Subject: Plate washers for our regional laboratories

We run the public health laboratories of eleven regions. We are preparing a two-year framework tender for 120 bench instruments a year. We want a centrifugal microplate washer: it empties a 96-well plate by spinning it at up to 3,500 rpm and then refills it, so that nothing has to reach into the wells.

The plates are ANSI/SLAS, 127.76 x 85.48 mm, 14.35 mm high, with wells at 9 mm pitch, and weigh up to 0.1 kg filled. They are set down flat, by hand or by a robot that may be 1 mm off. Its fingers are 45 mm wide and grip the middle of the long sides. The robot's controller talks over Ethernet. We use four liquids, all with Luer ends: salt buffers with detergent, at up to 50 °C. Emptying a plate and putting 100 µl in every well should take no more than 30 s. Waste must run by its own weight to a canister under the bench.

Bench space is 800 mm deep with the plate handed out (hoses apart), 420 mm wide and 230 mm high. Two people must be able to lift it, so 30 kg at most. Supply is 230 V through an IEC C14 inlet, 350 W. People lean on whatever sticks out, so allow for 150 N there.

It must meet IEC 61010-1 and 61010-2-020. Nobody may be able to reach the turning rotor, even if the mains fails. Our own technicians must be able to open the wet chamber for cleaning on the bench, with hand tools, within half an hour.

Half of the tender's points go to price. We expect to pay no more than €12,000 each.

# The design

## Which way the plate spins

The speed settles most of the loads. 3,500 rpm is 366.5 rad/s, so a well mouth 45 mm from the axis sees 0.045 × 366.5² = 6,040 m/s², about 616 g. A dry 60 g plate pulls outward with 0.06 × 0.038 × 366.5² = 306 N, and something must hold it by its rim.

A vertical axis would mean standing each plate on edge, with its wells full. The robot sets plates down flat, so I take a horizontal axis and slide the plate in along it. The plate's long side lies along the axis. Turned the other way, the rotor would sweep a radius of about 85 mm instead of 67, and the drum would grow by 36 mm in diameter to save 42 mm of travel.

The rotor has two opposite pockets, one for the working plate and one for a balance plate. It is milled from 6061, since its pockets are straight and run from end to end, and its web is hollowed to save inertia. Lips 78 mm apart hold the 85.48 mm plate and leave the wells open. Each plate rides in a milled carrier. The nest has 0.6 mm of play and a 30 degree lead-in, which together accept a plate 1.4 mm off. Cut-outs 52 mm wide let the robot's fingers in.

If the two dry plates differ by 15 g, the rotor pulls with 0.015 × 0.038 × 366.5² = 77 N, and I allow 93. With its weight, each bearing carries about 55 N, which is little for a 6000 ball bearing. The liquid itself should be gone by 1,000 rpm, and that needs a test.

For the drive I compare a belt with a servo in line. The rotor must stand level whenever a carrier slides in or out, and belt stretch works against that. A 400 W servo therefore drives the shaft directly through a bellows coupling. Rotor and plates come to about 1.6 kg at a 41 mm radius of gyration, or 0.0027 kg m². Reaching full speed in 2.3 s takes 0.0027 × 157 = 0.42 N m, against 1.27 rated. The servo also holds the rotor level, which saves an indexing pin. The carrier's 0.5 mm of height play over 99 mm forgives 0.3 degrees, and the pocket's mouth has a 0.8 mm lead-in.

## One movement for loading and filling

Since the plate has to travel out anyway, it can pass under fixed needles on the way. That avoids a second axis. Eight needles at 9 mm pitch fill a column at a time, with their tips 1.4 mm above the plate. They lean 12 degrees forward, away from the open door. At 140 ml/min in all, each needle gives 0.29 ml/s, so 100 µl takes 0.34 s. A fast valve times the dose while the pump's speed holds the pressure.

An arm beside the rail would stand in the spray and in the robot's way. Instead, a rigid stainless rod comes through the rear wall and pushes the carrier out. A magnet in its tip pulls the carrier back. The rod's 230 mm stroke sets the length of the rear bay, which the servo and electrics need in any case. With 237 mm unsupported, the 9.95 mm rod would buckle at π² × 193,000 × 481 / (4 × 237²) = 4,080 N, and the drive stalls at 90 N. A working push of 50 N on an 8 mm lead takes about 0.13 N m with half lost in the nut, which suits a NEMA 17 stepper.

The loading slot needs a door. A sliding shutter would have wet guides beside the needles, so I use a flap hinged above the slot. Its sponge gasket takes about 580 mm² × 15 kPa × 10.5 mm = 0.09 N m, and the worm gear motor gives 0.5. The worm also keeps the door shut without current. Drips from the door run down a gutter, over a steel lip and into a trough in the rail.

## Keeping salt water where it belongs

The drum is two acetal shells between the walls. The lower one has a 30 degree funnel and a channel that falls 3 degrees to the drain at the front. Acetal grows more than aluminium: from 23 to 55 °C the 172.4 mm shell gains 172.4 × 87 × 10⁻⁶ × 32 = 0.48 mm on the frame, so I leave 0.6. Soaked with water it gains about 0.2% or 0.34 mm more, which that gap can't take, so the shells must be shortened. O-rings on the walls' bosses take up the movement. Behind each shaft seal a pocket and a 6 mm hole lead leakage out under the wall, before it reaches the bearing.

Pump and dosing valve stand beside the drum. The inlet valves sit in a corner of the rear bay, walled off by a splash guard over slots in the tray. No cable moves in use, because motors and switches all stay on the frame. The looms run in saddles and through windows in the walls, beside the drum.

## What €12,000 allows

That price leaves me roughly €5,000 to build the machine. I put an injection mould for one hood at €60,000, which is €250 on each of 240 machines. So covers, fascias and tray are laser cut and folded, with plain bends. Walls, rail and shells are milled, with inside corners that a cutter can reach, and shafts are turned and ground. Motors, drive, pump, valves and guide are bought.

Two 16 mm walls, dowelled to two base members, carry rotor and loader, and the base members carry the drum. Assembly starts with the rear wall and its pressed-in seals, then base members, rotor, rear bearing, front wall and front bearing. The lower shell comes from below and the upper one from above. Door, rail and comb go on from the front, the servo from the rear, and the loader from above and behind. The wired tray is screwed up from below, the connector panel follows, and the covers close it. For cleaning, six screws free the front cover and eight more the upper shell.

## Against the tender

- **Speed:** the torque is met. Balance and vibration are to be tested.
- **Plate, robot and Ethernet:** met, with 1.4 mm of lead-in against 1, 52 mm for 45 mm fingers, and a socket on the panel.
- **Four liquids:** met, with four Luer inlets. Service at 50 °C needs the shortened shells and is to be tested, bought fluid parts included.
- **30 s:** loading, door, ramps and filling add up to 16 s, which leaves 14 for spinning dry and levelling. To be tested.
- **Waste:** met. Both hoses run by gravity. From the front wall it is at most 800 − 521 = 279 mm to the bench's edge, and from there about 900 to the floor, together 1.2 m. So both hoses are supplied 1.5 m long and cut on the spot, to fall all the way to the canister; the model draws only their first 215 mm or so. A level floor in the trough would keep a film, so it falls 3 degrees to its drain from every side.
- **Size:** met in depth, at 717 mm of 800 with the carrier fully out, and in height, at 205 of 230. The width is 372 of 420 over the bare Luer inlets. The 48 mm left must take the mains plug and the hoses' bends, which is to be tried. If they don't fit, angled ones are needed.
- **Mass:** met, 27 kg of 30 by the sum of its parts.
- **350 W:** the ramp ends at 0.42 × 366.5 = 154 W and the 24 V supply gives at most 108 W, together 262. Whether the 88 W left cover the losses isn't shown. Seal drag is to be measured, and the ramp slowed if need be. The C14 inlet is on the panel.
- **150 N:** met on the rail and on the carrier. Handed out, the carrier's nose stands 195 mm in front of the wall. On a rail of 176 mm it would overhang by 19 mm and tip under a hand, so the rail reaches as far as the carrier, which adds nothing to the depth. At the tip the load gives 150 × 139 / (104 × 7.5² / 6) = 21 MPa in the thin slab, and about 275 N in each upper M4 screw. The lugs under the screws are bent most, with 449 × 8.5 / (26 × 5² / 6) = 35 MPa, and 6061-T6 yields at about 240. The Luer inlets miss it: 150 × 6 / 17.3 = 52 MPa at the hexagon is more than the 30 or so that polypropylene stands. They need a guard or metal bodies.
- **Safety:** in use, two door switches, the front cover's switch and the rod's switch must all agree before the rotor can start, the stepper and door motor have no supply until it stands still, and the worm holds the door if the mains fails. Door and rod switches alone would let the rotor turn with the chamber open for cleaning. So a switch in the rear wall's top edge watches the front cover, which alone lies over the drum: when the cover is lifted, the drive brakes the rotor, while eight screws still hold the upper shell. This one switch may fail, so the mains plug must still be pulled before cleaning, once the rotor stands. How long the rotor coasts without mains must be timed against the quickest way in: pulling the upper fascia off its magnets and undoing the two screws of the door motor's bracket, after which door and motor swing open together. If it coasts longer, the door needs a second lock. Both standards are to be tested. The hardest point is containment: the rotor stores 181 J behind 5 to 6 mm of acetal and a 1.5 mm steel cover. That these hold a burst must still be worked out, and a steel ring added round the drum if they don't.
- **Half an hour for cleaning:** to be timed.
- **Price:** not costed. Quotes and assembly hours must be summed against the €5,000 before release.

Some weak spots stay open. These carriers suit plates of 12 to 14.5 mm, and other heights need their own pair. The user must keep a matching balance plate, and the laboratories have yet to be asked whether they can. The rotor has no brake and is held level by torque alone. There is no emergency stop button. The risk assessment must settle whether either has to be added.

design.py (build123d, millimetres) builds the pieces and their assembly, and ends with product, the parts list, where each made piece names the folder of its shop programs. Its other words: bodies: what moves as one, the first standing still; joins: how the copies of a body hold; joints: a tree, each at 0 in the pose drawn; after: joints that move first; stops: copies that meet at the end of a range; couples: gears, screws, belts and cables; followers: pushed along until they touch; cables: drawn only; order: each copy with the way it comes from, and how far; show: about six seconds of the product at work; comes_out: pulls right out; in_place: wound, tied or threaded where it sits; carries: the load of its use; yearly: how many are made in a year; spec: the ratings, loads, sizes and flows of such a product; aside: pushed off its place meanwhile; drives: what moves each axis; tools: tool points with their payload; unit: two parts of one bought reducer or screw. Part 1 of 4:

FILE: design.py
"""A centrifugal microplate washer. x runs from the front wall's face to the rear, the vent side is -y."""

import math
from collections import namedtuple

from build123d import *


# ---------------------------------------------------------------- case
HALF_W, BOTTOM, TOP, REAR_END = 180, 23, 205, 521
SHEET, BEND_R = 1.5, 1.5  # cut edges of covers, fascias, tray and connector panel are broken 0.2 to 0.3 by brushing, before any coat
INNER = HALF_W - SHEET
SEAM_X, SEAM_GAP = 197.5, 0.4
FASCIA_D, FASCIA_SPLIT, FASCIA_GAP, TAB_GAP, TAB_W = 24, 105, 0.8, 0.3, 17
SLOT_HALF, SLOT_LOW, SLOT_HIGH = 55, 97, 155  # the opening in the fascias
LOWER_PIN_Z, UPPER_PIN_Z, PIN_Y, TAB_H = 79.5, 130.5, 170, 31
TONGUE_Y, TONGUE_W, TONGUE_H, TONGUE_LAP = 95, 40, 20, 12
POST_Y, POST_Z, POST_D, POST_STUD, POST_RELIEF = 136, (41, 96, 122, 177), 9, 8, 1.6
POST_L = FASCIA_D - SHEET
OPTION_PORTS, OPTION_D, BLANK_D = [(45.5 + 57 * k, 67.5) for k in range(3)], 17, 27  # for three optional liquid inlets
VENT_X, VENT_Z, VENT_ROWS, VENT_PITCH, VENT_SLOT = 360, 113.5, 25, 3.1, 1.6
VENT_LONG, VENT_SHORT, VENT_WEB = 53, 13.5, 2.7
SEAM_SCREW_X = (SEAM_X - 4.3, SEAM_X + 4.3)
FRONT_SCREW_X, LOW_SCREW_Z, HIGH_SCREW_Z = 7.5, 69.5, 192
TRAY_SCREWS = [(309, 36.5), (466, 36.5)]  # x, z on the right
PANEL_SCREWS = [(303, 171), (436, 171), (436, 104), (436, 62)]  # x, z on the left
BASE_SCREW = (144, 27)
RIGHT_SCREWS = [(FRONT_SCREW_X, LOW_SCREW_Z), *[(x, z) for x in SEAM_SCREW_X for z in (LOW_SCREW_Z, HIGH_SCREW_Z)], *TRAY_SCREWS]
LEFT_SCREWS = [(FRONT_SCREW_X, LOW_SCREW_Z), BASE_SCREW, *[(x, HIGH_SCREW_Z) for x in SEAM_SCREW_X], *PANEL_SCREWS]
WINDOW_X, WINDOW_STEP, WINDOW_END, WINDOW_TOP, WINDOW_HIGH = 156, 181, 425, 163, 193  # round the connector panel
FOOT_D, FOOT_Y, FOOT_X, FOOT_STUD = 41, 159, (25.5, 179.5, 424), 13

# ---------------------------------------------------------------- frame and drum
AXIS_Z, WALL_T, REAR_X, WALL_TOP = 107, 16, 189, 203.3
REAR_BACK, MID_X = REAR_X + WALL_T, (WALL_T + REAR_X) / 2
BOSS_D, BOSS_H, RING_ID, RING_CORD, RING_GROOVE_W = 142, 6, 137, 3, 3.9
CORD, GROOVE_W, GROOVE_DEEP = 2, 2.6, 1.6  # between the shells
BORE_D, GROOVE_ROOT = BOSS_D + 0.2, RING_ID + 0.8  # the O-ring is squeezed 27%; at 55 C the crown rises 0.42 from the ledges, which leaves 13%
CHAMBER_X0, CHAMBER_X1 = WALL_T + BOSS_H, REAR_X - BOSS_H
FRAME_SCREW_Y, FRAME_SCREW_Z = (97.5, 168.5), 36
DOWEL_Y, DOWEL_Z = 118, 35
WEEP_W, WEEP_DROP, WEEP_D, WEEP_IN, WEEP_TOP = 14, 10, 6, 4.5, 91  # what passes a shaft seal drips out below the wall
HATCH_Y, HATCH_Z, HATCH_R = (91, 125), (55, 94), 6.5
DRIVE_HATCH_Y, DRIVE_HATCH_Z = (86, 127), (127, 185)
LOOM_HATCH_Y, LOOM_HATCH_Z = (96, 145), (50, 140)
SPARE_Z, SPARE_TOP_Z, SPARE_LOW_Y, SPARE_LOW_Z = (67, 153), 195, 81, 32
BASE_IN, BASE_TOP, BASE_FLOOR, BASE_RIB, BASE_SPINE, BASE_DRAIN_D = 86.5, 46, 31, 17, 108, 10
DRUM_HALF, DRUM_BOTTOM, DRUM_R, DRUM_PLAY = 86, 4, 70, 0.3  # at 55 C the acetal is 0.5 longer than the frame makes it
DRUM_L = REAR_X - WALL_T - 2 * DRUM_PLAY
RING_AT, CORD_BEND = (REAR_X - WALL_T - BOSS_H) / 2, 3  # each cord turns in and butts on both O-rings
UPRIGHT, FUNNEL = 41, 30
CAVITY_R = 6  # left by the ball mill
CHANNEL_W, CHANNEL_R, CHANNEL_Z, CHANNEL_FALL = 10, 4, 9, 3
LEDGE_W, LEDGE_Z, LEDGE_HALF, LEDGE_SCREW_Y, LEDGE_PITCH = 15, (27, 36), 54, 94, 46
SHELL_R, SHELL_SIDE, FLANGE_T, FLANGE_SCREW_Y, FLANGE_PITCH, CORD_Y = 76, 75, 6, 81, 53, 74.5
DRAIN_Z, DRAIN_D, SPIGOT_D, SPIGOT_L, BARB_D, BARB_L = 13.5, 9, 12.6, 32, 13.6, 4
SPIGOT_W, SPIGOT_H, SPIGOT_T, SPIGOT_SINK = 49, 18.5, 7, 3
SPIGOT_SCREWS = [(y, z) for y in (-17, 17) for z in (-4.8, 4.8)]
LEDGE_X = [(k - 1) * LEDGE_PITCH for k in range(3)]
FLANGE_X = [(k - 1.5) * FLANGE_PITCH for k in range(4)]

# ---------------------------------------------------------------- rotor
ROTOR_L, ROTOR_W, ROTOR_H, ROTOR_CORNER, HUB_L = 156, 108, 96, 8, 19
FLOOR, GUIDE_HALF, GUIDE_TOP, POCKET_HALF, POCKET_TOP, MOUTH_HALF = 25, 50, 35.5, 43.5, 45, 39
WEB_BAYS, WEB_PITCH, WEB_BAY, WEB_H, WEB_RIB, WEB_R = 5, 24, 22, 42, 4, 8.5
FLOOR_SLOT, HUB_HOLE_D, HUB_HOLE_Y, SET_SCREW_X = (64, 14), 28, 32, 66
MOUTH_LEAD_IN, BALANCE_Y, BALANCE_Z, BALANCE_D = 0.8, 47, 17, 6
SHAFT_D, JOURNAL_D, SHAFT_X, FLAT_AT, FLAT_L = 11.98, 10, (3.5, 219), 5.4, 8
BEARING_SEAT_D, SHAFT_END_D = JOURNAL_D + 0.01, JOURNAL_D - 0.01  # m5 in the bearings, g6 in the coupling
BEARING_D, BEARING_W, SEAL_D, SEAL_W, WAVE_H = 26, 8, 22, 7, 1.4  # sealed stainless ball bearing S6000-2RS, lip seal 12 x 22 x 7
CAP_L, CAP_W, CAP_T, CAP_SCREW_Y = 52, 34, 3, 20.5
CAP_RING, CAP_GROOVE_W, CAP_GROOVE_DEEP = (28, 1.5), 2, 1.15  # the O-ring is squeezed 23%
FRONT_BEARING_X, REAR_BEARING_X = CAP_T + WAVE_H, 192
FRONT_SEAT = WAVE_H + BEARING_W + 0.6  # the front bearing floats
CLIP_GROOVE_D, HUB_GROOVE_D, CLIP_GROOVE_W = 9.6, 11.5, 1.1  # DIN 471 10 x 1 behind the rear bearing, 12 x 1 at each hub
HUB_GROOVE_X = (MID_X - ROTOR_L / 2 - CLIP_GROOVE_W, MID_X + ROTOR_L / 2)
CHROME, SEAL_TRACKS = 0.05, [(CHAMBER_X0 - SEAL_W, CHAMBER_X0), (CHAMBER_X1, CHAMBER_X1 + SEAL_W)]  # the chrome lies within the shaft's diameter
WEEP_L = REAR_BEARING_X - CHAMBER_X1 - SEAL_W - 0.3  # between seal and bearing, in both walls
SERVO_SIDE, SERVO_PILOT, SERVO_PCD, SERVO_FLANGE, SERVO_L = 60, 50, 70, 7, 130  # 60 mm servo face
MOUNT_L, MOUNT_BORE, PILOT_DEEP, COUPLING_X, COUPLING_L = 50, 36, 4, 207, 36
SERVO_X = REAR_BACK + MOUNT_L
SERVO_SCREWS = [(a * SERVO_PCD / 8**0.5, b * SERVO_PCD / 8**0.5) for a in (-1, 1) for b in (-1, 1)]
STOP_L, STOP_W, STOP_H, STOP_SCREW_Y, STOP_MAGNET_Y, STOP_SKIN, STOP_SOCKET_D = 8, 52, 7.5, 21.5, 14, 0.5, 5.1
PLATE_L, PLATE_W, PLATE_H, WELL_PITCH = 127.76, 85.48, 14.35, 9  # ANSI/SLAS microplate
CARRIER_W, CARRIER_H, CARRIER_REBATE, GRIP_GAP, GRIP_Z = 99, 10, (6, 1.5), 52, 4.5
CARRIER_FOR, LIP_PLAY = 14.5, 0.5  # the pocket takes plates up to 17.4; each height (17.4, 14.5, 10.4, 8) has its own carriers, which hold its top just under the lips
NEST_Z = POCKET_TOP - FLOOR - LIP_PLAY - CARRIER_FOR
NEST_PLAY, NEST_LEAD_IN, NEST_ANGLE, NEST_FOOT_R = 0.6, 2, 30, 0.6  # a plate set down 1.4 aside slips in
TAB_T, TAB_BASE, TAB_SCREW_Y, TAB_SCREW_Z, TAB_HOLE = 1.5, 36, 6, STOP_H / 2, 5
CARRIER_L = ROTOR_L - STOP_L - TAB_T  # its nose lies flush with the rotor
SLIDE_Z = AXIS_Z + FLOOR
STOP_X = MID_X + ROTOR_L / 2 - STOP_L
CARRIER_X = STOP_X - TAB_T - CARRIER_L / 2

# ---------------------------------------------------------------- loader
ROD_Z, ROD_D, ROD_TIP, STROKE, ROD_SOCKET = 145, 9.95, CHAMBER_X1, 230, 5
ROD_MAGNET_D, ROD_MAGNET_L, ROD_SKIN, ROD_SPIGOT = 8, 5, 0.4, 6
ROD_CAP_L, ROD_CAP_BORE = ROD_SKIN + ROD_MAGNET_L + 0.1 + ROD_SPIGOT, ROD_MAGNET_D + 0.05
BEAM_Y, BEAM_Z, BEAM_T, BEAM_SCREW_Y, BEAM_DOWEL_Y = (-22, 62), 186, 10, (-4, 44), (-16, 56)
BEAM_UNDER, GUIDE_GROOVE = BEAM_Z - 1, 12.05  # the wall's seat and the profile rail's groove lie at BEAM_Z
GUIDE_L, GUIDE_X, GUIDE_PITCH, GUIDE_H = 275, 344.5, 25, 13  # miniature profile rail 12
CARRIAGE_SCREWS = [(x, y) for x in (-7.5, 7.5) for y in (-10, 10)]
PARK_X, SLIDER_X, SLIDER_HALF, SLIDER_T, STEM_HALF, ARM_T, ARM_END = 462, (-20, 17), 14, 5, 7, 8, 76
LEAD_Y, LEAD_Z, LEAD, LEAD_END, NUT_PCD, NUT_FLANGE = 40, 162, 8, 207, 16, 3.5  # slider and nut are tightened with the slider run up to the wall
LEAD_JOURNAL_D, LEAD_JOURNAL_L = 4.98, 6  # beyond the thread's end; it slides in a bush of the rear wall, and its shoulder keeps that bush in
LEAD_BUSH_SEAT, LEAD_BUSH_DEEP, LEAD_BUSH_BORE = 7, 6, 5.08  # flanged plain bush 5 x 7 x 5; pressed in, its bore is 5.04
WIPER_SEAT = (18, 5.3)  # rod seal 10 x 18 x 5
ROD_BUSH_SEAT, ROD_BUSH_BORE, BUSH_TIGHT = 12, 10.08, 0.04  # pressed in, its bore is 10.04: 0.09 of play, and 0.06 wet at 55 C
BUFFER_Y, BUFFER_H, HOME_Y, HOME_GAP, HOME_L = 22, 7, 69, 1.2, 30  # the switch makes at 2; a stalled slider sinks 0.9 into the buffer
PLATE_T, PLATE_Y, PLATE_SCREW_Y = 8, (17, 76), (31, 49)
STEPPER_PILOT, STEPPER_PITCH, STEPPER_L = 22, 31, 40  # NEMA 17 face
SLIDER_TOP, ARM_X = BEAM_Z - GUIDE_H, PARK_X + SLIDER_X[0] + ARM_T
PLATE_X = ARM_X + BUFFER_H
STEPPER_X = PLATE_X + PLATE_T
ROD_L = PARK_X + SLIDER_X[0] + ROD_SOCKET - ROD_TIP - ROD_CAP_L  # from its shoulder
GUIDE_SCREW_X = [(k - 5) * GUIDE_PITCH for k in range(11)]
STEPPER_SCREWS = [(a * STEPPER_PITCH / 2, b * STEPPER_PITCH / 2) for a in (-1, 1) for b in (-1, 1)]
NUT_SCREWS = [(a * NUT_PCD / 8**0.5, b * NUT_PCD / 8**0.5) for a in (-1, 1) for b in (-1, 1)]

# ---------------------------------------------------------------- rail
PORT_HALF, PORT_Z, PORT_SHOULDER = 51.5, (131, 154), (44.5, 143)  # the loading slot
SILL_LAND, SILL_FALL, SILL_R = 1.5, 30, 1.5  # behind a short land, sill and lintel open out into the drum
FLARES = [(45.5, PORT_Z[0] + SILL_R), (35, PORT_Z[1] - SILL_R)]  # half length and height of sill and lintel
HINGE_X, HINGE_Z, DOOR_SWING = 12, 155.5, 100
DOOR_FACE, DOOR_T = -5, 6  # the wet face lies ahead of the hinge line, so it lifts as it opens: it ends 9 and more above the plate, and 5.5 from the needles
DOOR_FRONT = DOOR_FACE - DOOR_T
DOOR_HALF, DOOR_Z, DOOR_BEVELS, SPINE_LOW, PADDLE_Y = 54, (-26, 0.5), (4, 2), -11, 66.5
KNUCKLE_Y, KNUCKLE_R, DOOR_PIN_D, DOOR_PIN_L = (-65, -59.5), 4, 4, 12
DOOR_HUB_Y, DOOR_HUB_Z, DOOR_HUB_BACK, DOOR_HUB_PLAY = (87.5, 95.5), (-8, 6), 6, 0.02
DOOR_BUSH_SEAT, DOOR_BUSH_BORE = 5.5, 4.12  # pressed in, its bore is 4.08: 0.065 of play on the largest pin, and 0.045 wet at 55 C
PUSHER_Y, PUSHER_Z, PUSHER_D, PUSHER_L, PUSHER_IN = 45.5, -18, 3, 20, 3.6  # shut, two pins end 1.1 from the seated carrier: they push it home, or keep the door from shutting
GASKET_T, GASKET_W = 3, 3
PAD_X, PAD_Y, PAD_TOP = HINGE_X + DOOR_FACE, 62, 131  # the shut door lies on this pad of the wall, which takes the motor's stall torque off the gasket
RECESS_DEEP = PAD_X + 2 / 3 * GASKET_T  # the gasket is squeezed by a third
OPEN_STOP = -(DOOR_FRONT + HINGE_X * math.cos(math.radians(DOOR_SWING))) / math.sin(math.radians(DOOR_SWING))  # the open door meets the recess's upper edge
RECESS_Y, RECESS_Z, RECESS_R = -75.5, (127, round(HINGE_Z + OPEN_STOP, 1)), 4.5
RELIEF_DEEP, RELIEF_LOW, HINGE_HATCH = 15, 158.5, (-58, 146)  # the door's upper edge swings in over the gasket's seat
GUTTER_FALL, GUTTER_R, DRIP_X, DRIP_T = 12, 3, (-6, 3), 0.5  # under the door, the floor falls to the trough
GUTTER_X = RECESS_DEEP - GUTTER_R
SWITCH_L, SWITCH_W, SWITCH_T, SWITCH_HOLES, SWITCH_SINK = 18, 8, 4.7, (10, 15), 2
SWITCH_Y, SWITCH_Z = PADDLE_Y + 0.5, (135.5, 144)  # the door's paddle covers both wholly
SWITCH_GAP = 0.9  # within 0.2, since pad and pocket are milled in one set-up; the switches are sure to make at 1.2, and the lower one makes only once the gasket is pressed
SWITCH_FLOOR = PAD_X + SWITCH_GAP + SWITCH_T
COVER_SWITCH_X, COVER_SWITCH_Y = REAR_X - 7, -100  # its sensing end reaches out under the front cover, beside the upper shell's way up
COVER_SWITCH_Z = TOP - SHEET - 0.4 - SWITCH_T  # 0.4 under the cover, which may lie 0.8 higher before the switch lets go
COVER_SWITCH_SCREWS = [(COVER_SWITCH_X + x, COVER_SWITCH_Y) for x in SWITCH_HOLES]
BLOCK_Y, BLOCK_W, LEG_TOP, EAR_T, EAR_TOP, EAR_SCREW_Z = -70, 8, 8, 4, 186, (174, 182)
GEARMOTOR_Y = 100  # the upper shell lifts out past the door's hub and motor
MOTOR_WEB_T, MOTOR_WEB_HALF, MOTOR_FOOT, MOTOR_FOOT_LOW, BRACKET_SCREW_Z = 4, 14, (6, 8), 109, (113, 122)
RAIL_TIP, RAIL_HALF, RAIL_UNDER, RAIL_GUIDE, RAIL_GUIDE_W = -195, 52, 124.5, 4, 2.2  # it ends under the nose of the carrier handed out
RAIL_STEP, RAIL_SUMP, RAIL_ARCH, RAIL_RIB = (-42, 98), (-22, 83), 14, 10
RAIL_NOTCH, RAIL_CORNER, RAIL_RELIEF = 34, 2, (-12, 128)
TROUGH_X, TROUGH_HALF, TROUGH_Z, TROUGH_DRAIN_X, TROUGH_SILL = (-37, -3), 46, 104, -10, 124
TROUGH_FALL, TROUGH_SINK = 3, 10  # the floor falls to the drain's countersink
RAIL_LUG_HALF, RAIL_LUG_T, RAIL_LUG_LOW, RAIL_SCREW_Y, RAIL_SCREW_Z = 72.5, 5, 102, 67, (107, 121)  # behind the fascia
RAIL_DOWELS = [(y, 91) for y in (-32, 32)]
COMB_W, COMB_H, COMB_X, COMB_EDGE, COMB_SLANT, COMB_AT = 90, 30, (-3.5, 6), 1, 12, (-17.8, 0, 171)  # the door opens under it
GALLERY, NEEDLES, NEEDLE_D, NEEDLE_OUT, NEEDLE_IN = (1, 6), 8, 1.2, 18.5, 4
NEEDLE_BORE = 0.4  # at 0.25 bar, 140 ml/min leave the eight needles as jets of 2.3 m/s: 100 ul a well in 0.34 s
COMB_SCREWS, HOLDER_HALF, HOLDER_Z, HOLDER_SCREWS, HOLDER_SEAT = [(-20, 21), (20, 21)], 42, (176.3, 199.8), [(-33, 186), (33, 186)], 3.5
NEEDLE_Y = [(k - (NEEDLES - 1) / 2) * WELL_PITCH for k in range(NEEDLES)]
COMB_PLACE = Location(COMB_AT, (0, COMB_SLANT, 0))
EYE_X, EYE_Z, EYE_Y, EYE_PITCH, EYE_T, EYE_SINK = -13, 145, 55.5, 9, 8, 2  # light barrier
LENS_Z, LENS_D = 149, 3  # a plate over 2.5 too low for its carrier passes under the beam, and isn't spun
EYE_FOOT_Z, EYE_REACH, BRACKET_T = (RAIL_LUG_LOW, 126), -22, 2
PLUG_THREAD = 7.5
HOSE_Y, HOSE_D, HOSE_END = -16, 10, -215

# ---------------------------------------------------------------- connector panel
PANEL_Y, PANEL_X, PANEL_TOP = INNER - SHEET, (149, 446), 178
PANEL_STEPS = [(183, 35), (206, 49)]  # its lower edge clears base member and rear wall
PANEL_FOOT_END, PANEL_FOOT_Y, PANEL_FEET = 398, 157, [(x, 165) for x in (225, 320, 380)]  # a flange under the tray
INLET_X, INLET_Z = 165, [45.5 + 23.2 * k for k in range(4)]
MAINS_AT, MAINS_CUT, MAINS_PITCH = (378, 82), (54, 28), 67  # IEC 60320 C14 module
SOCKET_X, SOCKET_Z, SOCKET_CUT, SOCKET_PITCH = (349, 378, 407), 138, (17, 20), 30
MANIFOLD_SCREWS = [(x, z) for x in (217, 244) for z in (72, 120)]

# ---------------------------------------------------------------- rear bay
TRAY_T, TRAY_LIP, TRAY_END = 2, 46, 520
TRAY_Z, BACK_X = BOTTOM + TRAY_T, TRAY_END - TRAY_T
TRAY_TONGUE, TRAY_BOLTS = 138, [(REAR_X + WALL_T / 2, y) for y in (-128, -45, 45, 128)]  # its floor is screwed up against the rear wall
GUARD_X, GUARD_Y, GUARD_TOP, GUARD_FOOT, GUARD_FOOT_L = 285, 88, 201, 18, 40  # walls the valves' corner off from the electrics
GUARD_FEET = [(240, GUARD_Y - 11), (GUARD_X + 11, 132)]
GROMMETS, GROMMET_HOLE, GROMMET_BORE, GROMMET_OD, GROMMET_F = {"loom": (225, 68), "valves": (252, 88)}, 20, 15, 25, 2
LEAK_AT, LEAK_SLOT, LEAK_PITCH, LEAK_SLOTS = (244, 122), (64, 4), 12, 5
MANIFOLD_X, MANIFOLD_Z, MANIFOLD_T = (211, 266), (54, 130), 20
VALVE_X, VALVE_Z, VALVE_PORT, VALVE_L, FEED_X, BORE_Y = 248, [64 + 16 * k for k in range(4)], 4, 40, 226, 166
VALVE_SCREWS = [(-11, 4.5), (11, -4.5)]
MANIFOLD_Y = PANEL_Y - MANIFOLD_T
PUMP_AT, PUMP_FEET, PUMP_PORTS, DAMPER_H = (MID_X, 142), [(x, y) for x in (-20, 20) for y in (-25, 25)], [(-27, -9), (-27, 9)], 15  # on the left base member, beside the drum
DOSE_Y, DOSE_Z, DOSE_VALVE, DOSE_INLET_Z, DOSE_SCREWS = (128, 176), (148, 190), (152, 178.5), 160, [(140, 163), (170, 163)]  # behind the front wall
DOSE_FACE, DOSE_FEED_Y = WALL_T + MANIFOLD_T, DOSE_VALVE[0] + VALVE_PORT
DOSE_BORE_X, UNION_L, SENSOR_L = DOSE_FACE - BORE_Y + MANIFOLD_Y, 14, 28
DRIVE_AT, DRIVE_L, DRIVE_FEET = (280, -114), 130, [(x, y) for x in (-55, 55) for y in (-12, 12)]
SUPPLY_AT, SUPPLY_FEET = (450, -90), [(x, y) for x in (-52.5, 52.5) for y in (-38.5, 38.5)]
FILTER_AT, RESISTOR_AT, EAR_FEET = (445, 116), (270, -68), [(-36, 0), (36, 0)]
COMPUTER_AT, COMPUTER_FEET = (120, 125), [(y, z) for y in (-38, 38) for z in (-22, 22)]
SHAKE_AT, SHAKE_PITCH = (-58, 150), 20
EARTH_STUDS = {"inlet": (392, 132), "panel": (392, 152), "front cover": (262, -156), "rear cover": (495, -158)}  # on the tray, one for each lead
COVER_STUDS, PANEL_EARTH, WELD_FLANGE, WASHER_T = [(100, -135), (470, -150)], (385, 56), 1, 1.6
SADDLES, MAINS_SADDLES, LANE_Z = [(x, y) for x in (272, 320) for y in (45, -27)], [(375.5, y) for y in (22, -8)], TRAY_Z + 6
FAN_Y, FAN_T, FAN_BORE, FAN_PITCH, FAN_PLATE, FAN_FOOT = -150, 25, 76, 71.5, 90, 24
FAN_SCREWS = [(a * FAN_PITCH / 2, b * FAN_PITCH / 2) for a in (-1, 1) for b in (-1, 1)]
FAN_FEET = [(VENT_X + x, FAN_Y - 13) for x in (-30, 30)]
BOARD_AT, BOARD_SIZE, BOARD_T, BOARD_Z = (455, 28), (110, 120), 1.6, BOTTOM + 8
BOARD_HOLES = [(x, y) for x in (-50, 50) for y in (-55, 55)]
PLUGS = {  # on the control board, from its middle
    **{f"valve {k + 1}": (-49, 44 - 11 * k) for k in range(4)},
    "dosing valve": (-49, 0), "door motor": (-49, -11), "door switch 1": (-49, -22), "door switch 2": (-49, -33), "receiver": (-49, -44),
    "emitter": (-40, -54), "shake": (-28.5, -54), "cover switch": (-17, -54), "drive": (-4, -55), "fan": (18, -54), "supply": (32, -53),
    "stepper": (48, 11.5), "encoder": (48, 27.5), "home": (48, 41), "computer": (30, 54), "pump": (-31, 54), "pressure": (-16, 54), "door encoder": (-3, 54),
}

# ---------------------------------------------------------------- door motor and ring terminal, as sold
WORM_BOX_L = 46  # gearbox length
WORM_BOX_W = 32  # gearbox width
WORM_BOX_H = 25  # gearbox height
WORM_END = 14.5  # from the shaft to the gearbox's far end
WORM_MOTOR = 24.4  # motor diameter
WORM_MOTOR_L = 31  # motor length
WORM_SHAFT = 6  # output shaft's diameter
WORM_OUT = 14  # shaft beyond the mounting face
WORM_FLAT = 5.5  # shaft across its flat
WORM_FLAT_L = 11  # length of the flat
WORM_BACK = 0  # shaft beyond the other side (0 = one shaft end)
WORM_BOSS = 10  # diameter of the bush round the shaft
WORM_BOSS_H = 0.8  # height of that bush
WORM_HX = 33  # fixing holes, along the gearbox
WORM_HY = 18  # fixing holes, across
WORM_SCREW = 3  # fixing thread, metric coarse
WORM_DEEP = 5  # depth of the thread
WORM_SCREWS = [(WORM_END - WORM_BOX_L / 2 + x * WORM_HX / 2, y * WORM_HY / 2) for x in (-1, 1) for y in (-1, 1)]  # the motor lies at -x
WORM_TAIL, WORM_TAG = WORM_BOX_L - WORM_END + WORM_MOTOR_L, 8
LUG_HOLE = 4.3  # hole in the palm
LUG_B = 8  # palm width
LUG_T = 1.6  # palm thickness
LUG_L = 18  # length overall
LUG_TUBE = 4.2  # tube diameter
LUG_INNER = 2.6  # tube bore
LUG_BARREL = 7  # tube length for the crimp

# ---------------------------------------------------------------- features
PITCH = {2: 0.4, 2.5: 0.45, 3: 0.5, 4: 0.7, 5: 0.8, 6: 1, 8: 1.25, 10: 1.5}
CLEAR = {2: 2.4, 2.5: 2.9, 3: 3.4, 4: 4.5, 5: 5.5, 6: 6.6, 8: 9}
CLINCH_HOLE, DRILL_POINT, LEAD_IN = {3: 4.2, 4: 5.4}, 140, 0.5
TIGHT = 0.02  # a hole that keeps its dowel is reamed so much under size
DOWEL_SLOT, DOWEL_SLOT_DEEP = (6, 4.03), 7  # for the second of two 4 mm dowels, in beam and rail
FRONT, REAR, RIGHT, LEFT, DOWN, UP = (-1, 0, 0), (1, 0, 0), (0, -1, 0), (0, 1, 0), (0, 0, -1), (0, 0, 1)
CUT = Mode.SUBTRACT
Bore = namedtuple("Bore", "at way d depth through thread reamed sink seat")
HOLE_TABLE = []  # every hole drawn, for the drilling programs


def facing(at, way, x_dir=None):
    """A place at a point, its z along way."""
    return Plane(origin=at, x_dir=x_dir, z_dir=way).location


def spun(profile):
    """The solid of an (r, z) profile about z."""
    return Solid.revolve(Face(Wire.make_polygon([(r, 0, z) for r, z in profile])), 360, Axis.Z)


def turned(profile, at=(0, 0, 0), way=UP, mode=Mode.ADD):
    add(spun(profile).moved(facing(at, way)), mode=mode)


def block(x, y, z, mode=Mode.ADD):
    """A box between pairs of coordinates."""
    with Locations(tuple(sum(pair) / 2 for pair in (x, y, z))):
        Box(*(abs(b - a) for a, b in (x, y, z)), mode=mode)


def span(u, v, r=0, mode=Mode.ADD):
    """A rectangle between pairs of coordinates, with corners of radius r."""
    with Locations((sum(u) / 2, sum(v) / 2)):
        sizes = abs(u[1] - u[0]), abs(v[1] - v[0])
        RectangleRounded(*sizes, r, mode=mode) if r else Rectangle(*sizes, mode=mode)


def outline(corners, mode=Mode.ADD):
    """A polygon of (u, v) or (u, v, radius) corners."""
    face = Face(Wire.make_polygon([(c[0], c[1], 0) for c in corners]))
    for u, v, r in [c for c in corners if len(c) == 3]:
        face = face.fillet_2d(r, [face.vertices().sort_by_distance((u, v, 0))[0]])
    add(face if face.normal_at().Z > 0 else -face, mode=mode)


def folded(outside, t=SHEET):
    """The section of a sheet bent square at each corner of its outside line; the metal lies to the left."""
    points = [Vector(p) for p in outside]
    lefts = [(b - a).normalized().rotate(Axis.Z, 90) * t for a, b in zip(points, points[1:])]
    inside = [p + a + b for p, a, b in zip(points, [Vector(), *lefts], [*lefts, Vector()])]
    bent = lambda line, r: [(p.X, p.Y, r) if 0 < k < len(line) - 1 else (p.X, p.Y) for k, p in enumerate(line)]
    outline(bent(points, 2 * t) + bent(inside, t)[::-1])


def both(a):
    return (-a, a)


def holes(points, way, d, depth, through=False, thread=0, reamed=False, sink=0, seat=None, point=DRILL_POINT):
    """Holes entered from the side way. sink: a 90 degree countersink's diameter; seat: a counterbore (diameter, depth)."""
    r, top = d / 2, -seat[1] if seat else 0
    profile = [(0, 0), *([(seat[0] / 2, 0), (seat[0] / 2, top)] if seat else [])]
    profile += [(sink / 2, top), (r, top - sink / 2 + r)] if sink else [(r, top)]
    profile += [(r, -depth)]
    end = depth
    if thread and not through:  # the core hole goes three pitches further
        r, end = (d - thread) / 2, depth + 3 * thread
        profile += [(r, -depth), (r, -end)]
    profile += [(0, -end if through else -end - r / math.tan(math.radians(point / 2)))]
    tool = spun(profile)
    add([tool.moved(facing(p, way)) for p in points], mode=CUT)
    HOLE_TABLE.extend(Bore(tuple(p), tuple(way), d, depth, through, thread, reamed, sink, seat) for p in points)


def tapped(points, way, size, depth, through=False):
    holes(points, way, size, depth, through, thread=PITCH[size])


def cleared(points, way, size, depth, sunk=False, seat=None):
    """Through holes for screws; sunk: for ISO 10642 heads."""
    holes(points, way, CLEAR[size], depth, True, sink=2.24 * size if sunk else 0, seat=seat)


def reamed(points, way, d, depth, through=False):
    holes(points, way, d, depth, through, reamed=True, sink=d + 2 * LEAD_IN)


def seat(at, way, d, depth):
    """A flat-bottomed bore with a lead-in."""
    turned([(0, 0), (d / 2 + LEAD_IN, 0), (d / 2, -LEAD_IN), (d / 2, -depth), (0, -depth)], at, way, CUT)


def dowel_slot(at, way):
    """A slot with a lead-in, along y towards the first dowel: it sets the piece's angle, and leaves the dowels' distance free."""
    mouth = Plane(at, x_dir=LEFT, z_dir=way)
    for grow, depth, taper in ((0, DOWEL_SLOT_DEEP, 0), (2 * LEAD_IN, LEAD_IN, 45)):
        with BuildSketch(mouth, mode=Mode.PRIVATE) as slot:
            SlotOverall(*[size + grow for size in DOWEL_SLOT])
        extrude(slot.sketch, amount=-depth, taper=taper, mode=CUT)


def on_x(x, spots, y=0, z=0):
    return [(x, y + a, z + b) for a, b in spots]


def on_y(y, spots, x=0, z=0):
    return [(x + a, y, z + b) for a, b in spots]


def on_z(z, spots, x=0, y=0):
    return [(x + a, y + b, z) for a, b in spots]


def mirrored(ys, zs):
    """(y, z) spots on both sides of the middle."""
    return [(side * y, z) for side in (-1, 1) for y in ys for z in zs]


FRAME_SCREWS = mirrored(FRAME_SCREW_Y, [FRAME_SCREW_Z])
DOWELS = mirrored([DOWEL_Y], [DOWEL_Z])
POSTS = mirrored([POST_Y], POST_Z)
LEDGE_SCREWS = [(x, y) for x in LEDGE_X for y in both(LEDGE_SCREW_Y)]
FLANGE_SCREWS = [(x, y) for x in FLANGE_X for y in both(FLANGE_SCREW_Y)]
RAIL_SCREWS = mirrored([RAIL_SCREW_Y], RAIL_SCREW_Z)
BEAM_DOWELS = [(REAR_X + WALL_T / 2, y) for y in BEAM_DOWEL_Y]
EAR_SCREWS = [(BLOCK_Y, z) for z in EAR_SCREW_Z]
BRACKET_SCREWS = [(GEARMOTOR_Y - MOTOR_FOOT[1] / 2, z) for z in BRACKET_SCREW_Z]
SWITCH_SCREWS = [(SWITCH_Y + y, z) for z in SWITCH_Z for y in SWITCH_HOLES]


# ================================================================ frame
def wall_outline():
    """Both walls fill the covers; their top corners clear the bends."""
    outline([(-INNER, BOTTOM), (INNER, BOTTOM), (INNER, WALL_TOP, 2), (-INNER, WALL_TOP, 2)])


def drum_boss(x, way):
    """The boss that enters the drum, with its O-ring groove, the lip seal's seat and the shaft's passage."""
    r, root, land = BOSS_D / 2, GROOVE_ROOT / 2, (BOSS_H - RING_GROOVE_W) / 2
    turned([(0, 0), (r, 0), (r, land), (root, land), (root, land + RING_GROOVE_W), (r, land + RING_GROOVE_W), (r, BOSS_H - LEAD_IN), (r - LEAD_IN, BOSS_H), (0, BOSS_H)], (x, 0, AXIS_Z), way)
    face = (x + way[0] * BOSS_H, 0, AXIS_Z)
    seat(face, way, SEAL_D, SEAL_W + 0.3)
    seat(face, way, 18, WALL_T)


def weep(x, hole_x, foot_z):
    """A pocket under the shaft, from x on, between seal and bearing, and a hole from it down to the wall's foot."""
    r, low = WEEP_W / 2, AXIS_Z - WEEP_DROP
    block((x, x + WEEP_L), both(r), (low, AXIS_Z), CUT)
    rod_of(WEEP_W, x, x + WEEP_L, (0, 0, low), REAR, CUT)
    holes([(hole_x, 0, foot_z)], DOWN, WEEP_D, WEEP_TOP - foot_z, sink=WEEP_D + 2, point=118)


GUTTER = Plane((GUTTER_X, 0, RECESS_Z[0]), x_dir=REAR).rotated((0, -GUTTER_FALL, 0))  # its floor, from the high end


def slot_outline(mode=Mode.ADD):
    (shoulder_y, shoulder_z), r = PORT_SHOULDER, 3.5
    side = [(PORT_HALF, PORT_Z[0], r), (PORT_HALF, shoulder_z, r), (shoulder_y, PORT_Z[1], r)]
    outline(side + [(-y, z, r) for y, z, r in side[::-1]], mode)


def make_front_wall():
    with BuildPart() as wall:
        with BuildSketch(Plane.YZ):
            wall_outline()
            for side in (-1, 1):
                span([side * y for y in HATCH_Y], HATCH_Z, HATCH_R, CUT)
        extrude(amount=WALL_T)
        chamfer([edge for wire in wall.faces().sort_by(Axis.X)[0].inner_wires() for edge in wire.edges()], 2)
        drum_boss(WALL_T, REAR)
        with BuildSketch(Plane.YZ):  # loading slot, the window for door motor and tube, and one for the hinge
            slot_outline()
            span(DRIVE_HATCH_Y, DRIVE_HATCH_Z, RECESS_R)
            span((RECESS_Y, HINGE_HATCH[0]), (HINGE_HATCH[1], RECESS_Z[1]), RECESS_R)
        extrude(amount=CHAMBER_X0, mode=CUT)
        (low, high), hatch = RECESS_Z, sum(DRIVE_HATCH_Y) / 2
        with BuildSketch(Plane.YZ):  # the door swings in this recess
            span((RECESS_Y, hatch), RECESS_Z, RECESS_R)
        extrude(amount=PAD_X, mode=CUT)
        with BuildSketch(Plane.YZ):  # the gasket's seat lies deeper than the pad
            outline([(RECESS_Y, low, RECESS_R), (PAD_Y - PAD_TOP + low, low, RECESS_R), (PAD_Y, PAD_TOP), (hatch, PAD_TOP), (hatch, high), (RECESS_Y, high, RECESS_R)])
        extrude(amount=RECESS_DEEP, mode=CUT)
        block((0, RELIEF_DEEP), (BLOCK_Y, hatch), (RELIEF_LOW, high), CUT)
        with BuildSketch(Plane.YZ):  # the door switches' pocket
            span((PAD_Y, hatch), (PAD_TOP, sum(SWITCH_Z) - PAD_TOP), RECESS_R)
        extrude(amount=SWITCH_FLOOR, mode=CUT)
        with BuildSketch(Plane(GUTTER.origin, x_dir=LEFT, z_dir=GUTTER.x_dir)), Locations((0, GUTTER_R)):
            SlotOverall(2 * TROUGH_HALF, 2 * GUTTER_R)
        extrude(amount=-GUTTER_X - 1, mode=CUT)
        sill = CHAMBER_X0 - RECESS_DEEP - SILL_LAND
        across = 2 * (SILL_R + sill * math.tan(math.radians(SILL_FALL)))
        for half, z in FLARES:
            with BuildSketch(Plane.YZ.offset(CHAMBER_X0)), Locations((0, z)):
                SlotOverall(2 * half + across, across)
            extrude(amount=-sill - SILL_LAND / 2, taper=SILL_FALL, mode=CUT)
        with BuildSketch(Plane.YZ), Locations((0, AXIS_Z)):
            SlotOverall(CAP_L + 0.4, CAP_W + 0.4)
        extrude(amount=CAP_T, mode=CUT)
        seat((CAP_T, 0, AXIS_Z), FRONT, BEARING_D, FRONT_SEAT)
        weep(CAP_T + FRONT_SEAT, WALL_T - WEEP_IN, BOTTOM)
        tapped(on_x(CAP_T, mirrored([CAP_SCREW_Y], [AXIS_Z])), FRONT, 3, 6)
        cleared(on_x(0, FRAME_SCREWS), FRONT, 8, WALL_T, sunk=True)
        holes(on_x(0, mirrored([SPARE_LOW_Y], [SPARE_LOW_Z])), FRONT, 5, 4, sink=8)
        holes(on_x(0, mirrored([PIN_Y], [LOWER_PIN_Z, UPPER_PIN_Z]) + mirrored([POST_Y], [SPARE_TOP_Z])), FRONT, 5.8, 11, sink=9)
        holes(on_x(0, mirrored([POST_Y], SPARE_Z)), FRONT, 2.5, 6)
        tapped(on_x(0, POSTS), FRONT, 5, POST_STUD + 1.5)
        tapped(on_x(0, HOLDER_SCREWS + RAIL_SCREWS), FRONT, 4, 10.5)
        tapped(on_x(0, EAR_SCREWS + BRACKET_SCREWS), FRONT, 3, 7)
        tapped(on_x(SWITCH_FLOOR, SWITCH_SCREWS), FRONT, 2, WALL_T - SWITCH_FLOOR, True)
        reamed(on_x(0, RAIL_DOWELS), FRONT, 4 - TIGHT, 7)
        reamed(on_x(WALL_T, DOWELS), REAR, 6 - TIGHT, 9)
        tapped(on_x(WALL_T, DOSE_SCREWS), REAR, 4, 11.5)
        for side in (-1, 1):
            tapped([(FRONT_SCREW_X, side * INNER, LOW_SCREW_Z)], (0, side, 0), 4, 8)
    return wall.part


def make_rear_wall():
    with BuildPart() as wall:
        with BuildSketch(Plane.YZ.offset(REAR_X)):
            wall_outline()
            span((BEAM_Y[0] - 9, BEAM_Y[1] + 9), (BEAM_Z, TOP + 20), 8.5, CUT)  # the loader beam lies here
            span((PANEL_Y, PANEL_Y + 30), (PANEL_STEPS[1][1] - 9, PANEL_TOP + 9), 8.5, CUT)  # the connector panel passes
            span(both(TRAY_TONGUE + 10), (0, TRAY_Z), 8.5, CUT)  # the tray's floor lies here
            span([-y for y in HATCH_Y], HATCH_Z, HATCH_R, CUT)
            span(LOOM_HATCH_Y, LOOM_HATCH_Z, HATCH_R, CUT)
        extrude(amount=WALL_T)
        drum_boss(REAR_X, FRONT)
        seat((REAR_BACK, 0, AXIS_Z), REAR, BEARING_D, REAR_BACK - REAR_BEARING_X)
        seat((CHAMBER_X1, 0, ROD_Z), FRONT, *WIPER_SEAT)
        holes([(REAR_BACK, 0, ROD_Z)], REAR, ROD_BUSH_SEAT, WALL_T + BOSS_H - WIPER_SEAT[1], True, reamed=True, sink=13, seat=(18.5, 1))  # rod bush
        reamed([(REAR_BACK, LEAD_Y, LEAD_Z)], REAR, LEAD_BUSH_SEAT, LEAD_BUSH_DEEP)  # lead screw bush
        weep(REAR_BEARING_X - WEEP_L, REAR_X + WEEP_IN, TRAY_Z)
        cleared(on_x(REAR_BACK, FRAME_SCREWS), REAR, 8, WALL_T, sunk=True)
        reamed(on_x(REAR_X, DOWELS), FRONT, 6 - TIGHT, 9)
        tapped(on_x(REAR_BACK, SERVO_SCREWS, z=AXIS_Z), REAR, 5, 14.5)
        tapped(on_z(TRAY_Z, TRAY_BOLTS), DOWN, 5, 11.5)
        tapped(on_x(REAR_BACK, [(BUFFER_Y, LEAD_Z), *[(SHAKE_AT[0], SHAKE_AT[1] + z) for z in both(SHAKE_PITCH / 2)]]), REAR, 3, 7)
        tapped([(REAR_X + WALL_T / 2, y, BEAM_Z) for y in BEAM_SCREW_Y], UP, 5, 11)
        block((REAR_X, REAR_BACK), [COVER_SWITCH_Y + y for y in both(SWITCH_W / 2 + 0.2)], (COVER_SWITCH_Z, TOP), CUT)  # the front cover's switch lies here
        tapped(on_z(COVER_SWITCH_Z, COVER_SWITCH_SCREWS), UP, 2, 4.5)
        reamed(on_z(BEAM_Z, BEAM_DOWELS), UP, 4 - TIGHT, 7)
        tapped(on_y(-INNER, [(x, z) for x, z in RIGHT_SCREWS if x in SEAM_SCREW_X]), RIGHT, 4, 8)
        tapped(on_y(INNER, [(x, z) for x, z in LEFT_SCREWS if x in SEAM_SCREW_X]), LEFT, 4, 8)
    return wall.part


def make_base_member():
    """Joins the walls, carries two feet and one ledge of the drum. The same piece lies on both sides; the left one carries the pump, and a leak leaves through its floor."""
    half = (REAR_X - WALL_T) / 2
    with BuildPart() as base:
        block(both(half), (BASE_IN, INNER), (BOTTOM, BASE_FLOOR))
        block(both(half), (BASE_IN, PANEL_Y), (BASE_FLOOR, BASE_TOP))
        with BuildSketch(Plane.XY.offset(BASE_FLOOR)):
            span(both(half - BASE_RIB), (BASE_SPINE, INNER + 20), 8.5)
        extrude(amount=BASE_TOP, mode=CUT)
        with BuildSketch(Plane.XY.offset(BOTTOM)):
            span(both(LEDGE_HALF + 8), (BASE_IN - 20, DRUM_HALF + LEDGE_W + 1), 6.5)
        extrude(amount=LEDGE_Z[1] - BOTTOM, mode=CUT)
        tapped([(x, LEDGE_SCREW_Y, LEDGE_Z[1]) for x in LEDGE_X], DOWN, 5, BASE_TOP - LEDGE_Z[1], True)
        tapped([(x - MID_X, FOOT_Y, BOTTOM) for x in FOOT_X[:2]], DOWN, 8, FOOT_STUD + 2)
        cleared(on_z(BOTTOM, PUMP_FEET, y=PUMP_AT[1]), DOWN, 4, BASE_FLOOR - BOTTOM)
        holes([(0, PUMP_AT[1], BOTTOM)], DOWN, BASE_DRAIN_D, BASE_FLOOR - BOTTOM, True)
        for end in (-1, 1):
            tapped([(end * half, FRAME_SCREW_Y[0], FRAME_SCREW_Z)], (end, 0, 0), 8, 16)
            tapped([(end * half, FRAME_SCREW_Y[1], FRAME_SCREW_Z)], (end, 0, 0), 8, BASE_RIB, True)
            reamed([(end * half, DOWEL_Y, DOWEL_Z)], (end, 0, 0), 6, 9)
        tapped([(BASE_SCREW[0] - MID_X, INNER, BASE_SCREW[1])], LEFT, 4, 8)
    return base.part


# ================================================================ drum: both shells have their origin on the axis, halfway along
def funnel_section():
    knee = -UPRIGHT
    return [(-DRUM_R, 20), (-DRUM_R, knee), (0, knee - DRUM_R * math.tan(math.radians(FUNNEL))), (DRUM_R, knee), (DRUM_R, 20)]


def channel_floor(x):
    return CHANNEL_Z - AXIS_Z + (x + DRUM_L / 2 - BOSS_H) * math.tan(math.radians(CHANNEL_FALL))


def boss_bores(depth):
    for end in (-1, 1):
        turned([(0, 0), (BORE_D / 2, 0), (BORE_D / 2, -depth), (0, -depth)], (end * DRUM_L / 2, 0, 0), (end, 0, 0), CUT)


def make_lower_shell():
    half, inside = DRUM_L / 2, DRUM_L / 2 - BOSS_H
    with BuildPart() as cavity:
        with BuildSketch(Plane.YZ):
            outline(funnel_section())
        extrude(amount=inside, both=True)
        fillet(cavity.edges(), CAVITY_R)
    with BuildPart() as channel:
        with BuildSketch(Plane.XZ):
            outline([(-inside, channel_floor(-inside)), (inside, channel_floor(inside)), (inside, -UPRIGHT), (-inside, -UPRIGHT)])
        extrude(amount=CHANNEL_W / 2, both=True)
        fillet(channel.edges(), CHANNEL_R)
    with BuildPart() as shell:
        block(both(half), both(DRUM_HALF), (DRUM_BOTTOM - AXIS_Z, 0))
        with BuildSketch(Plane.XY.offset(LEDGE_Z[0] - AXIS_Z)):  # the ledges blend into the sides
            side = [(-half, DRUM_HALF), (-LEDGE_HALF, DRUM_HALF, 8.5), (-LEDGE_HALF, DRUM_HALF + LEDGE_W, 5), (LEDGE_HALF, DRUM_HALF + LEDGE_W, 5), (LEDGE_HALF, DRUM_HALF, 8.5), (half, DRUM_HALF)]
            outline(side + [(-c[0], -c[1], *c[2:]) for c in side])
        extrude(amount=LEDGE_Z[1] - LEDGE_Z[0])
        add(cavity.part, mode=CUT)
        add(channel.part, mode=CUT)
        boss_bores(BOSS_H + CAVITY_R + 1)
        with BuildSketch():  # the cords' grooves run out into the bores
            for grow, mode in ((GROOVE_W / 2, Mode.ADD), (-GROOVE_W / 2, CUT)):
                RectangleRounded(2 * (RING_AT + grow), 2 * (CORD_Y + grow), CORD_BEND + grow, mode=mode)
        extrude(amount=-GROOVE_DEEP, mode=CUT)
        tapped(on_z(0, FLANGE_SCREWS), UP, 4, 11.5)
        cleared(on_z(LEDGE_Z[0] - AXIS_Z, LEDGE_SCREWS), DOWN, 5, LEDGE_Z[1] - LEDGE_Z[0])
        holes([(-half, 0, DRAIN_Z - AXIS_Z)], FRONT, DRAIN_D, BOSS_H + CHANNEL_R)
        tapped(on_x(-half, SPIGOT_SCREWS, z=DRAIN_Z - AXIS_Z), FRONT, 3, 9)
    return shell.part


def make_upper_shell():
    with BuildPart() as shell:
        with BuildSketch(Plane.YZ):
            Circle(SHELL_R)
            span(both(SHELL_SIDE), (0, SHELL_R + 1), mode=Mode.INTERSECT)
        extrude(amount=DRUM_L / 2, both=True)
        with BuildSketch():
            RectangleRounded(DRUM_L, 2 * DRUM_HALF, 4)
        extrude(amount=FLANGE_T)
        Cylinder(DRUM_R, DRUM_L, rotation=(0, 90, 0), mode=CUT)
        boss_bores(BOSS_H)
        cleared(on_z(0, FLANGE_SCREWS), DOWN, 4, FLANGE_T)
    return shell.part


def make_drain_spigot():
    """Its flange lies on z = 0; the barbed tube takes a 12 mm hose."""
    with BuildPart() as spigot:
        with BuildSketch():
            RectangleRounded(SPIGOT_W, SPIGOT_H, 5)
        extrude(amount=SPIGOT_T)
        neck, r, lead = SPIGOT_L - BARB_L, BARB_D / 2, 1.2
        turned([(0, 0), (SPIGOT_D / 2, 0), (SPIGOT_D / 2, neck), (r, neck), (r, SPIGOT_L - lead), (r - lead, SPIGOT_L), (0, SPIGOT_L)])
        holes([(0, 0, 0)], DOWN, DRAIN_D, SPIGOT_L, True, seat=(13.6, 1.2))  # O-ring 10.5 x 1.5
        cleared(on_z(SPIGOT_T, SPIGOT_SCREWS), UP, 3, SPIGOT_T, seat=(6, SPIGOT_SINK))
    return spigot.part

# ================================================================ rotor
def make_rotor():
    """Balanced to G 6.3 in two planes before it is anodised, by drilling the pilot holes in its ends deeper."""
    rooms = [(half, side * FLOOR, side * top) for side in (-1, 1) for half, top in ((GUIDE_HALF, GUIDE_TOP), (POCKET_HALF, POCKET_TOP), (MOUTH_HALF, ROTOR_H / 2))]
    with BuildPart() as rotor:
        Box(ROTOR_L, ROTOR_W, ROTOR_H)
        chamfer(rotor.edges().filter_by(Axis.X), ROTOR_CORNER)
        with BuildSketch(Plane.YZ):  # two pockets: carrier guides, plate room, open mouth
            for half, floor, top in rooms:
                span(both(half), (floor, top))
        extrude(amount=ROTOR_L / 2, both=True, mode=CUT)
        for half, floor, top in rooms:  # a lead-in for carrier and plate
            with BuildSketch(Plane.YZ.offset(-ROTOR_L / 2)), Locations((0, (floor + top) / 2)):
                Rectangle(2 * (half + MOUTH_LEAD_IN), abs(top - floor) + 2 * MOUTH_LEAD_IN)
            extrude(amount=MOUTH_LEAD_IN, taper=45, mode=CUT)
        with BuildSketch(Plane.XZ):  # the web is hollow between the hubs, with ribs under the floors
            RectangleRounded(ROTOR_L - 2 * HUB_L - WEB_BAY, WEB_H - 2 * WEB_RIB, WEB_R)
            with GridLocations(WEB_PITCH, 0, WEB_BAYS, 1):
                RectangleRounded(WEB_BAY, WEB_H, WEB_R)
        extrude(amount=ROTOR_W / 2, both=True, mode=CUT)
        with BuildSketch(), GridLocations(WEB_PITCH, 0, WEB_BAYS, 1):
            SlotOverall(*FLOOR_SLOT, rotation=90)
        extrude(amount=FLOOR, both=True, mode=CUT)
        for end in (-1, 1):
            with BuildSketch(Plane.YZ.offset(end * ROTOR_L / 2)), GridLocations(2 * HUB_HOLE_Y, 0, 2, 1):
                Circle(HUB_HOLE_D / 2)
            extrude(amount=-end * (HUB_L + 2), mode=CUT)
            reamed([(end * ROTOR_L / 2, 0, 0)], (end, 0, 0), 12, HUB_L, True)
            holes(on_x(end * ROTOR_L / 2, mirrored([BALANCE_Y], both(BALANCE_Z))), (end, 0, 0), BALANCE_D, 1)
        for side in (-1, 1):
            tapped([(x, 0, side * FLOOR) for x in both(SET_SCREW_X)], (0, 0, side), 5, FLOOR - 4, True)
            tapped([((ROTOR_L - STOP_L) / 2, y, side * FLOOR) for y in both(STOP_SCREW_Y)], (0, 0, side), 3, 6)
    return rotor.part


def shaft_profile():
    """(r, x) from the front end to the rear."""
    (x0, x1), j, r, end = SHAFT_X, BEARING_SEAT_D / 2, SHAFT_D / 2, SHAFT_END_D / 2
    front, groove = FRONT_BEARING_X + BEARING_W, REAR_BEARING_X + BEARING_W
    return [(0, x0), (j - LEAD_IN, x0), (j, x0 + LEAD_IN), (j, front), (r - 0.4, front), (r, front + 1), (r, REAR_BEARING_X - 1), (r - 0.4, REAR_BEARING_X), (j, REAR_BEARING_X),
            (j, groove), (CLIP_GROOVE_D / 2, groove), (CLIP_GROOVE_D / 2, groove + CLIP_GROOVE_W), (end, groove + CLIP_GROOVE_W), (end, x1 - LEAD_IN), (j - LEAD_IN, x1), (0, x1)]


def make_rotor_shaft():
    """Where the seals' lips run it is ground under size, hard chromed and ground flush, so that it slips through the hubs with 0.02 of play. A circlip at each hub places the rotor."""
    with BuildPart() as shaft:
        turned(shaft_profile(), way=REAR)
        for x in HUB_GROOVE_X:
            turned([(HUB_GROOVE_D / 2, x), (SHAFT_D, x), (SHAFT_D, x + CLIP_GROOVE_W), (HUB_GROOVE_D / 2, x + CLIP_GROOVE_W)], way=REAR, mode=CUT)
        for x in both(SET_SCREW_X):  # flats for the set screws
            for side in (-1, 1):
                block((MID_X + x - FLAT_L / 2, MID_X + x + FLAT_L / 2), both(SHAFT_D), (side * FLAT_AT, side * SHAFT_D), CUT)
    return shaft.part


def make_bearing_cap():
    with BuildPart() as cap:
        with BuildSketch():
            SlotOverall(CAP_L, CAP_W)
        extrude(amount=CAP_T)
        with BuildSketch():  # the O-ring's groove
            Circle(CAP_RING[0] / 2 + CAP_GROOVE_W)
            Circle(CAP_RING[0] / 2, mode=CUT)
        extrude(amount=CAP_GROOVE_DEEP, mode=CUT)
        cleared([(x, 0, CAP_T) for x in both(CAP_SCREW_Y)], UP, 3, CAP_T, sunk=True)
    return cap.part


def make_pocket_stop():
    """The carrier's tab meets its face at x = 0, where two magnets hold it with 6 N. They are potted from behind, under a skin that keeps them dry.
    The loading rod passes over it, and clears it with the rotor up to 9 degrees off level."""
    with BuildPart() as stop:
        block((0, STOP_L), both(STOP_W / 2), (0, STOP_H))
        block((0, 2.5), both(TAB_SCREW_Y + 4.5), (0, STOP_H), CUT)  # room for the tab's screws
        holes([(STOP_L / 2, y, STOP_H) for y in both(STOP_SCREW_Y)], UP, 3.2, STOP_H, True)
        for y in both(STOP_MAGNET_Y):
            rod_of(STOP_SOCKET_D, STOP_SKIN, STOP_L, (0, y, STOP_H / 2), REAR, CUT)
    return stop.part


def make_motor_mount():
    """Lies on the rear wall at z = 0; its spigot holds the rear bearing's outer ring."""
    spigot = REAR_BACK - REAR_BEARING_X - BEARING_W
    with BuildPart() as mount:
        with BuildSketch():
            RectangleRounded(SERVO_SIDE, SERVO_SIDE, 3)
        extrude(amount=MOUNT_L)
        r = BEARING_D / 2 - 0.02
        turned([(0, 0), (r, 0), (r, LEAD_IN - spigot), (r - LEAD_IN, -spigot), (0, -spigot)])
        seat((0, 0, MOUNT_L), UP, SERVO_PILOT, PILOT_DEEP)
        turned([(0, MOUNT_L), (MOUNT_BORE / 2, MOUNT_L), (MOUNT_BORE / 2, 1.5), (9.5, 1.5), (9.5, -spigot), (0, -spigot)], mode=CUT)
        cleared(on_z(MOUNT_L, SERVO_SCREWS), UP, 5, MOUNT_L)
        with BuildSketch(Plane.YZ), Locations((0, COUPLING_X + COUPLING_L / 2 - REAR_BACK + 2)):  # reaches the coupling's clamp screws
            SlotOverall(36, 18, rotation=90)
        extrude(amount=-SERVO_SIDE / 2, mode=CUT)
    return mount.part


def make_carrier():
    """For plates of 12 to 14.5; it slides on z = 0. In the spin a standard plate rises 0.65 to the pocket's lips, and stays 4.3 deep in the nest; the lowest stays 2 deep."""
    nest = PLATE_L + NEST_PLAY, PLATE_W + NEST_PLAY
    with BuildPart() as carrier:
        with BuildSketch():
            RectangleRounded(CARRIER_L, CARRIER_W, 4)
        extrude(amount=CARRIER_H)
        for side in (-1, 1):  # a rebate under each side
            block(both(CARRIER_L / 2), (side * (CARRIER_W / 2 - CARRIER_REBATE[0]), side * CARRIER_W / 2), (0, CARRIER_REBATE[1]), CUT)
        chamfer(carrier.edges().group_by(Axis.Z)[0], 0.8)
        chamfer(carrier.edges().group_by(Axis.Z)[-1], 0.6)
        with BuildSketch(Plane.XY.offset(NEST_Z)):  # nest with relieved corners
            Rectangle(*nest)
            with GridLocations(nest[0] - 3, nest[1] - 3, 2, 2):
                Circle(3.5)
        extrude(amount=CARRIER_H, mode=CUT)
        flare = NEST_LEAD_IN * math.tan(math.radians(NEST_ANGLE))
        with BuildSketch(Plane.XY.offset(CARRIER_H)):  # its lead-in
            RectangleRounded(nest[0] + 2 * flare, nest[1] + 2 * flare, flare + NEST_FOOT_R)
        extrude(amount=-NEST_LEAD_IN, taper=NEST_ANGLE, mode=CUT)
        block(both(GRIP_GAP / 2), both(CARRIER_W / 2), (GRIP_Z, CARRIER_H), CUT)  # the gripper's cut-outs
        with BuildSketch():
            RectangleRounded(PLATE_L - 14, PLATE_W - 12, 6)
        extrude(amount=CARRIER_H, mode=CUT)
        tapped([(CARRIER_L / 2, y, TAB_SCREW_Z) for y in both(TAB_SCREW_Y)], REAR, 2.5, 5.2)
    return carrier.part


def make_coupler_tab():
    """Magnetic stainless; the rod's magnet takes it round the hole."""
    with BuildPart() as tab:
        with BuildSketch(Plane.YZ):
            outline([(-TAB_BASE / 2, 0.8, 1), (TAB_BASE / 2, 0.8, 1), (TAB_BASE / 2, STOP_H, 2), (0, 20, 6), (-TAB_BASE / 2, STOP_H, 2)])
            with Locations((0, ROD_Z - SLIDE_Z)):
                Circle(TAB_HOLE / 2, mode=CUT)
            with Locations(*[(y, TAB_SCREW_Z) for y in both(TAB_SCREW_Y)]):
                Circle(CLEAR[2.5] / 2, mode=CUT)
        extrude(amount=TAB_T)
    return tab.part


# ================================================================ loader
def make_loading_rod():
    """Its shoulder lies at z = 0; the spigot below takes the cap."""
    r, spigot = ROD_D / 2, ROD_MAGNET_D / 2
    with BuildPart() as rod:
        turned([(0, -ROD_SPIGOT), (spigot - 0.3, -ROD_SPIGOT), (spigot, 0.3 - ROD_SPIGOT), (spigot, 0), (r, 0), (r, ROD_L - LEAD_IN), (r - LEAD_IN, ROD_L), (0, ROD_L)])
        tapped([(0, 0, ROD_L)], UP, 5, 15)
    return rod.part


def make_rod_cap():
    """Shuts the rod's magnet in. When the rod is parked, the bonded joint lies behind the wiper."""
    r = ROD_D / 2
    with BuildPart() as cap:
        turned([(0, 0), (r - 0.3, 0), (r, 0.8), (r, ROD_CAP_L), (0, ROD_CAP_L)])
        rod_of(ROD_CAP_BORE, ROD_SKIN, ROD_CAP_L, mode=CUT)
    return cap.part
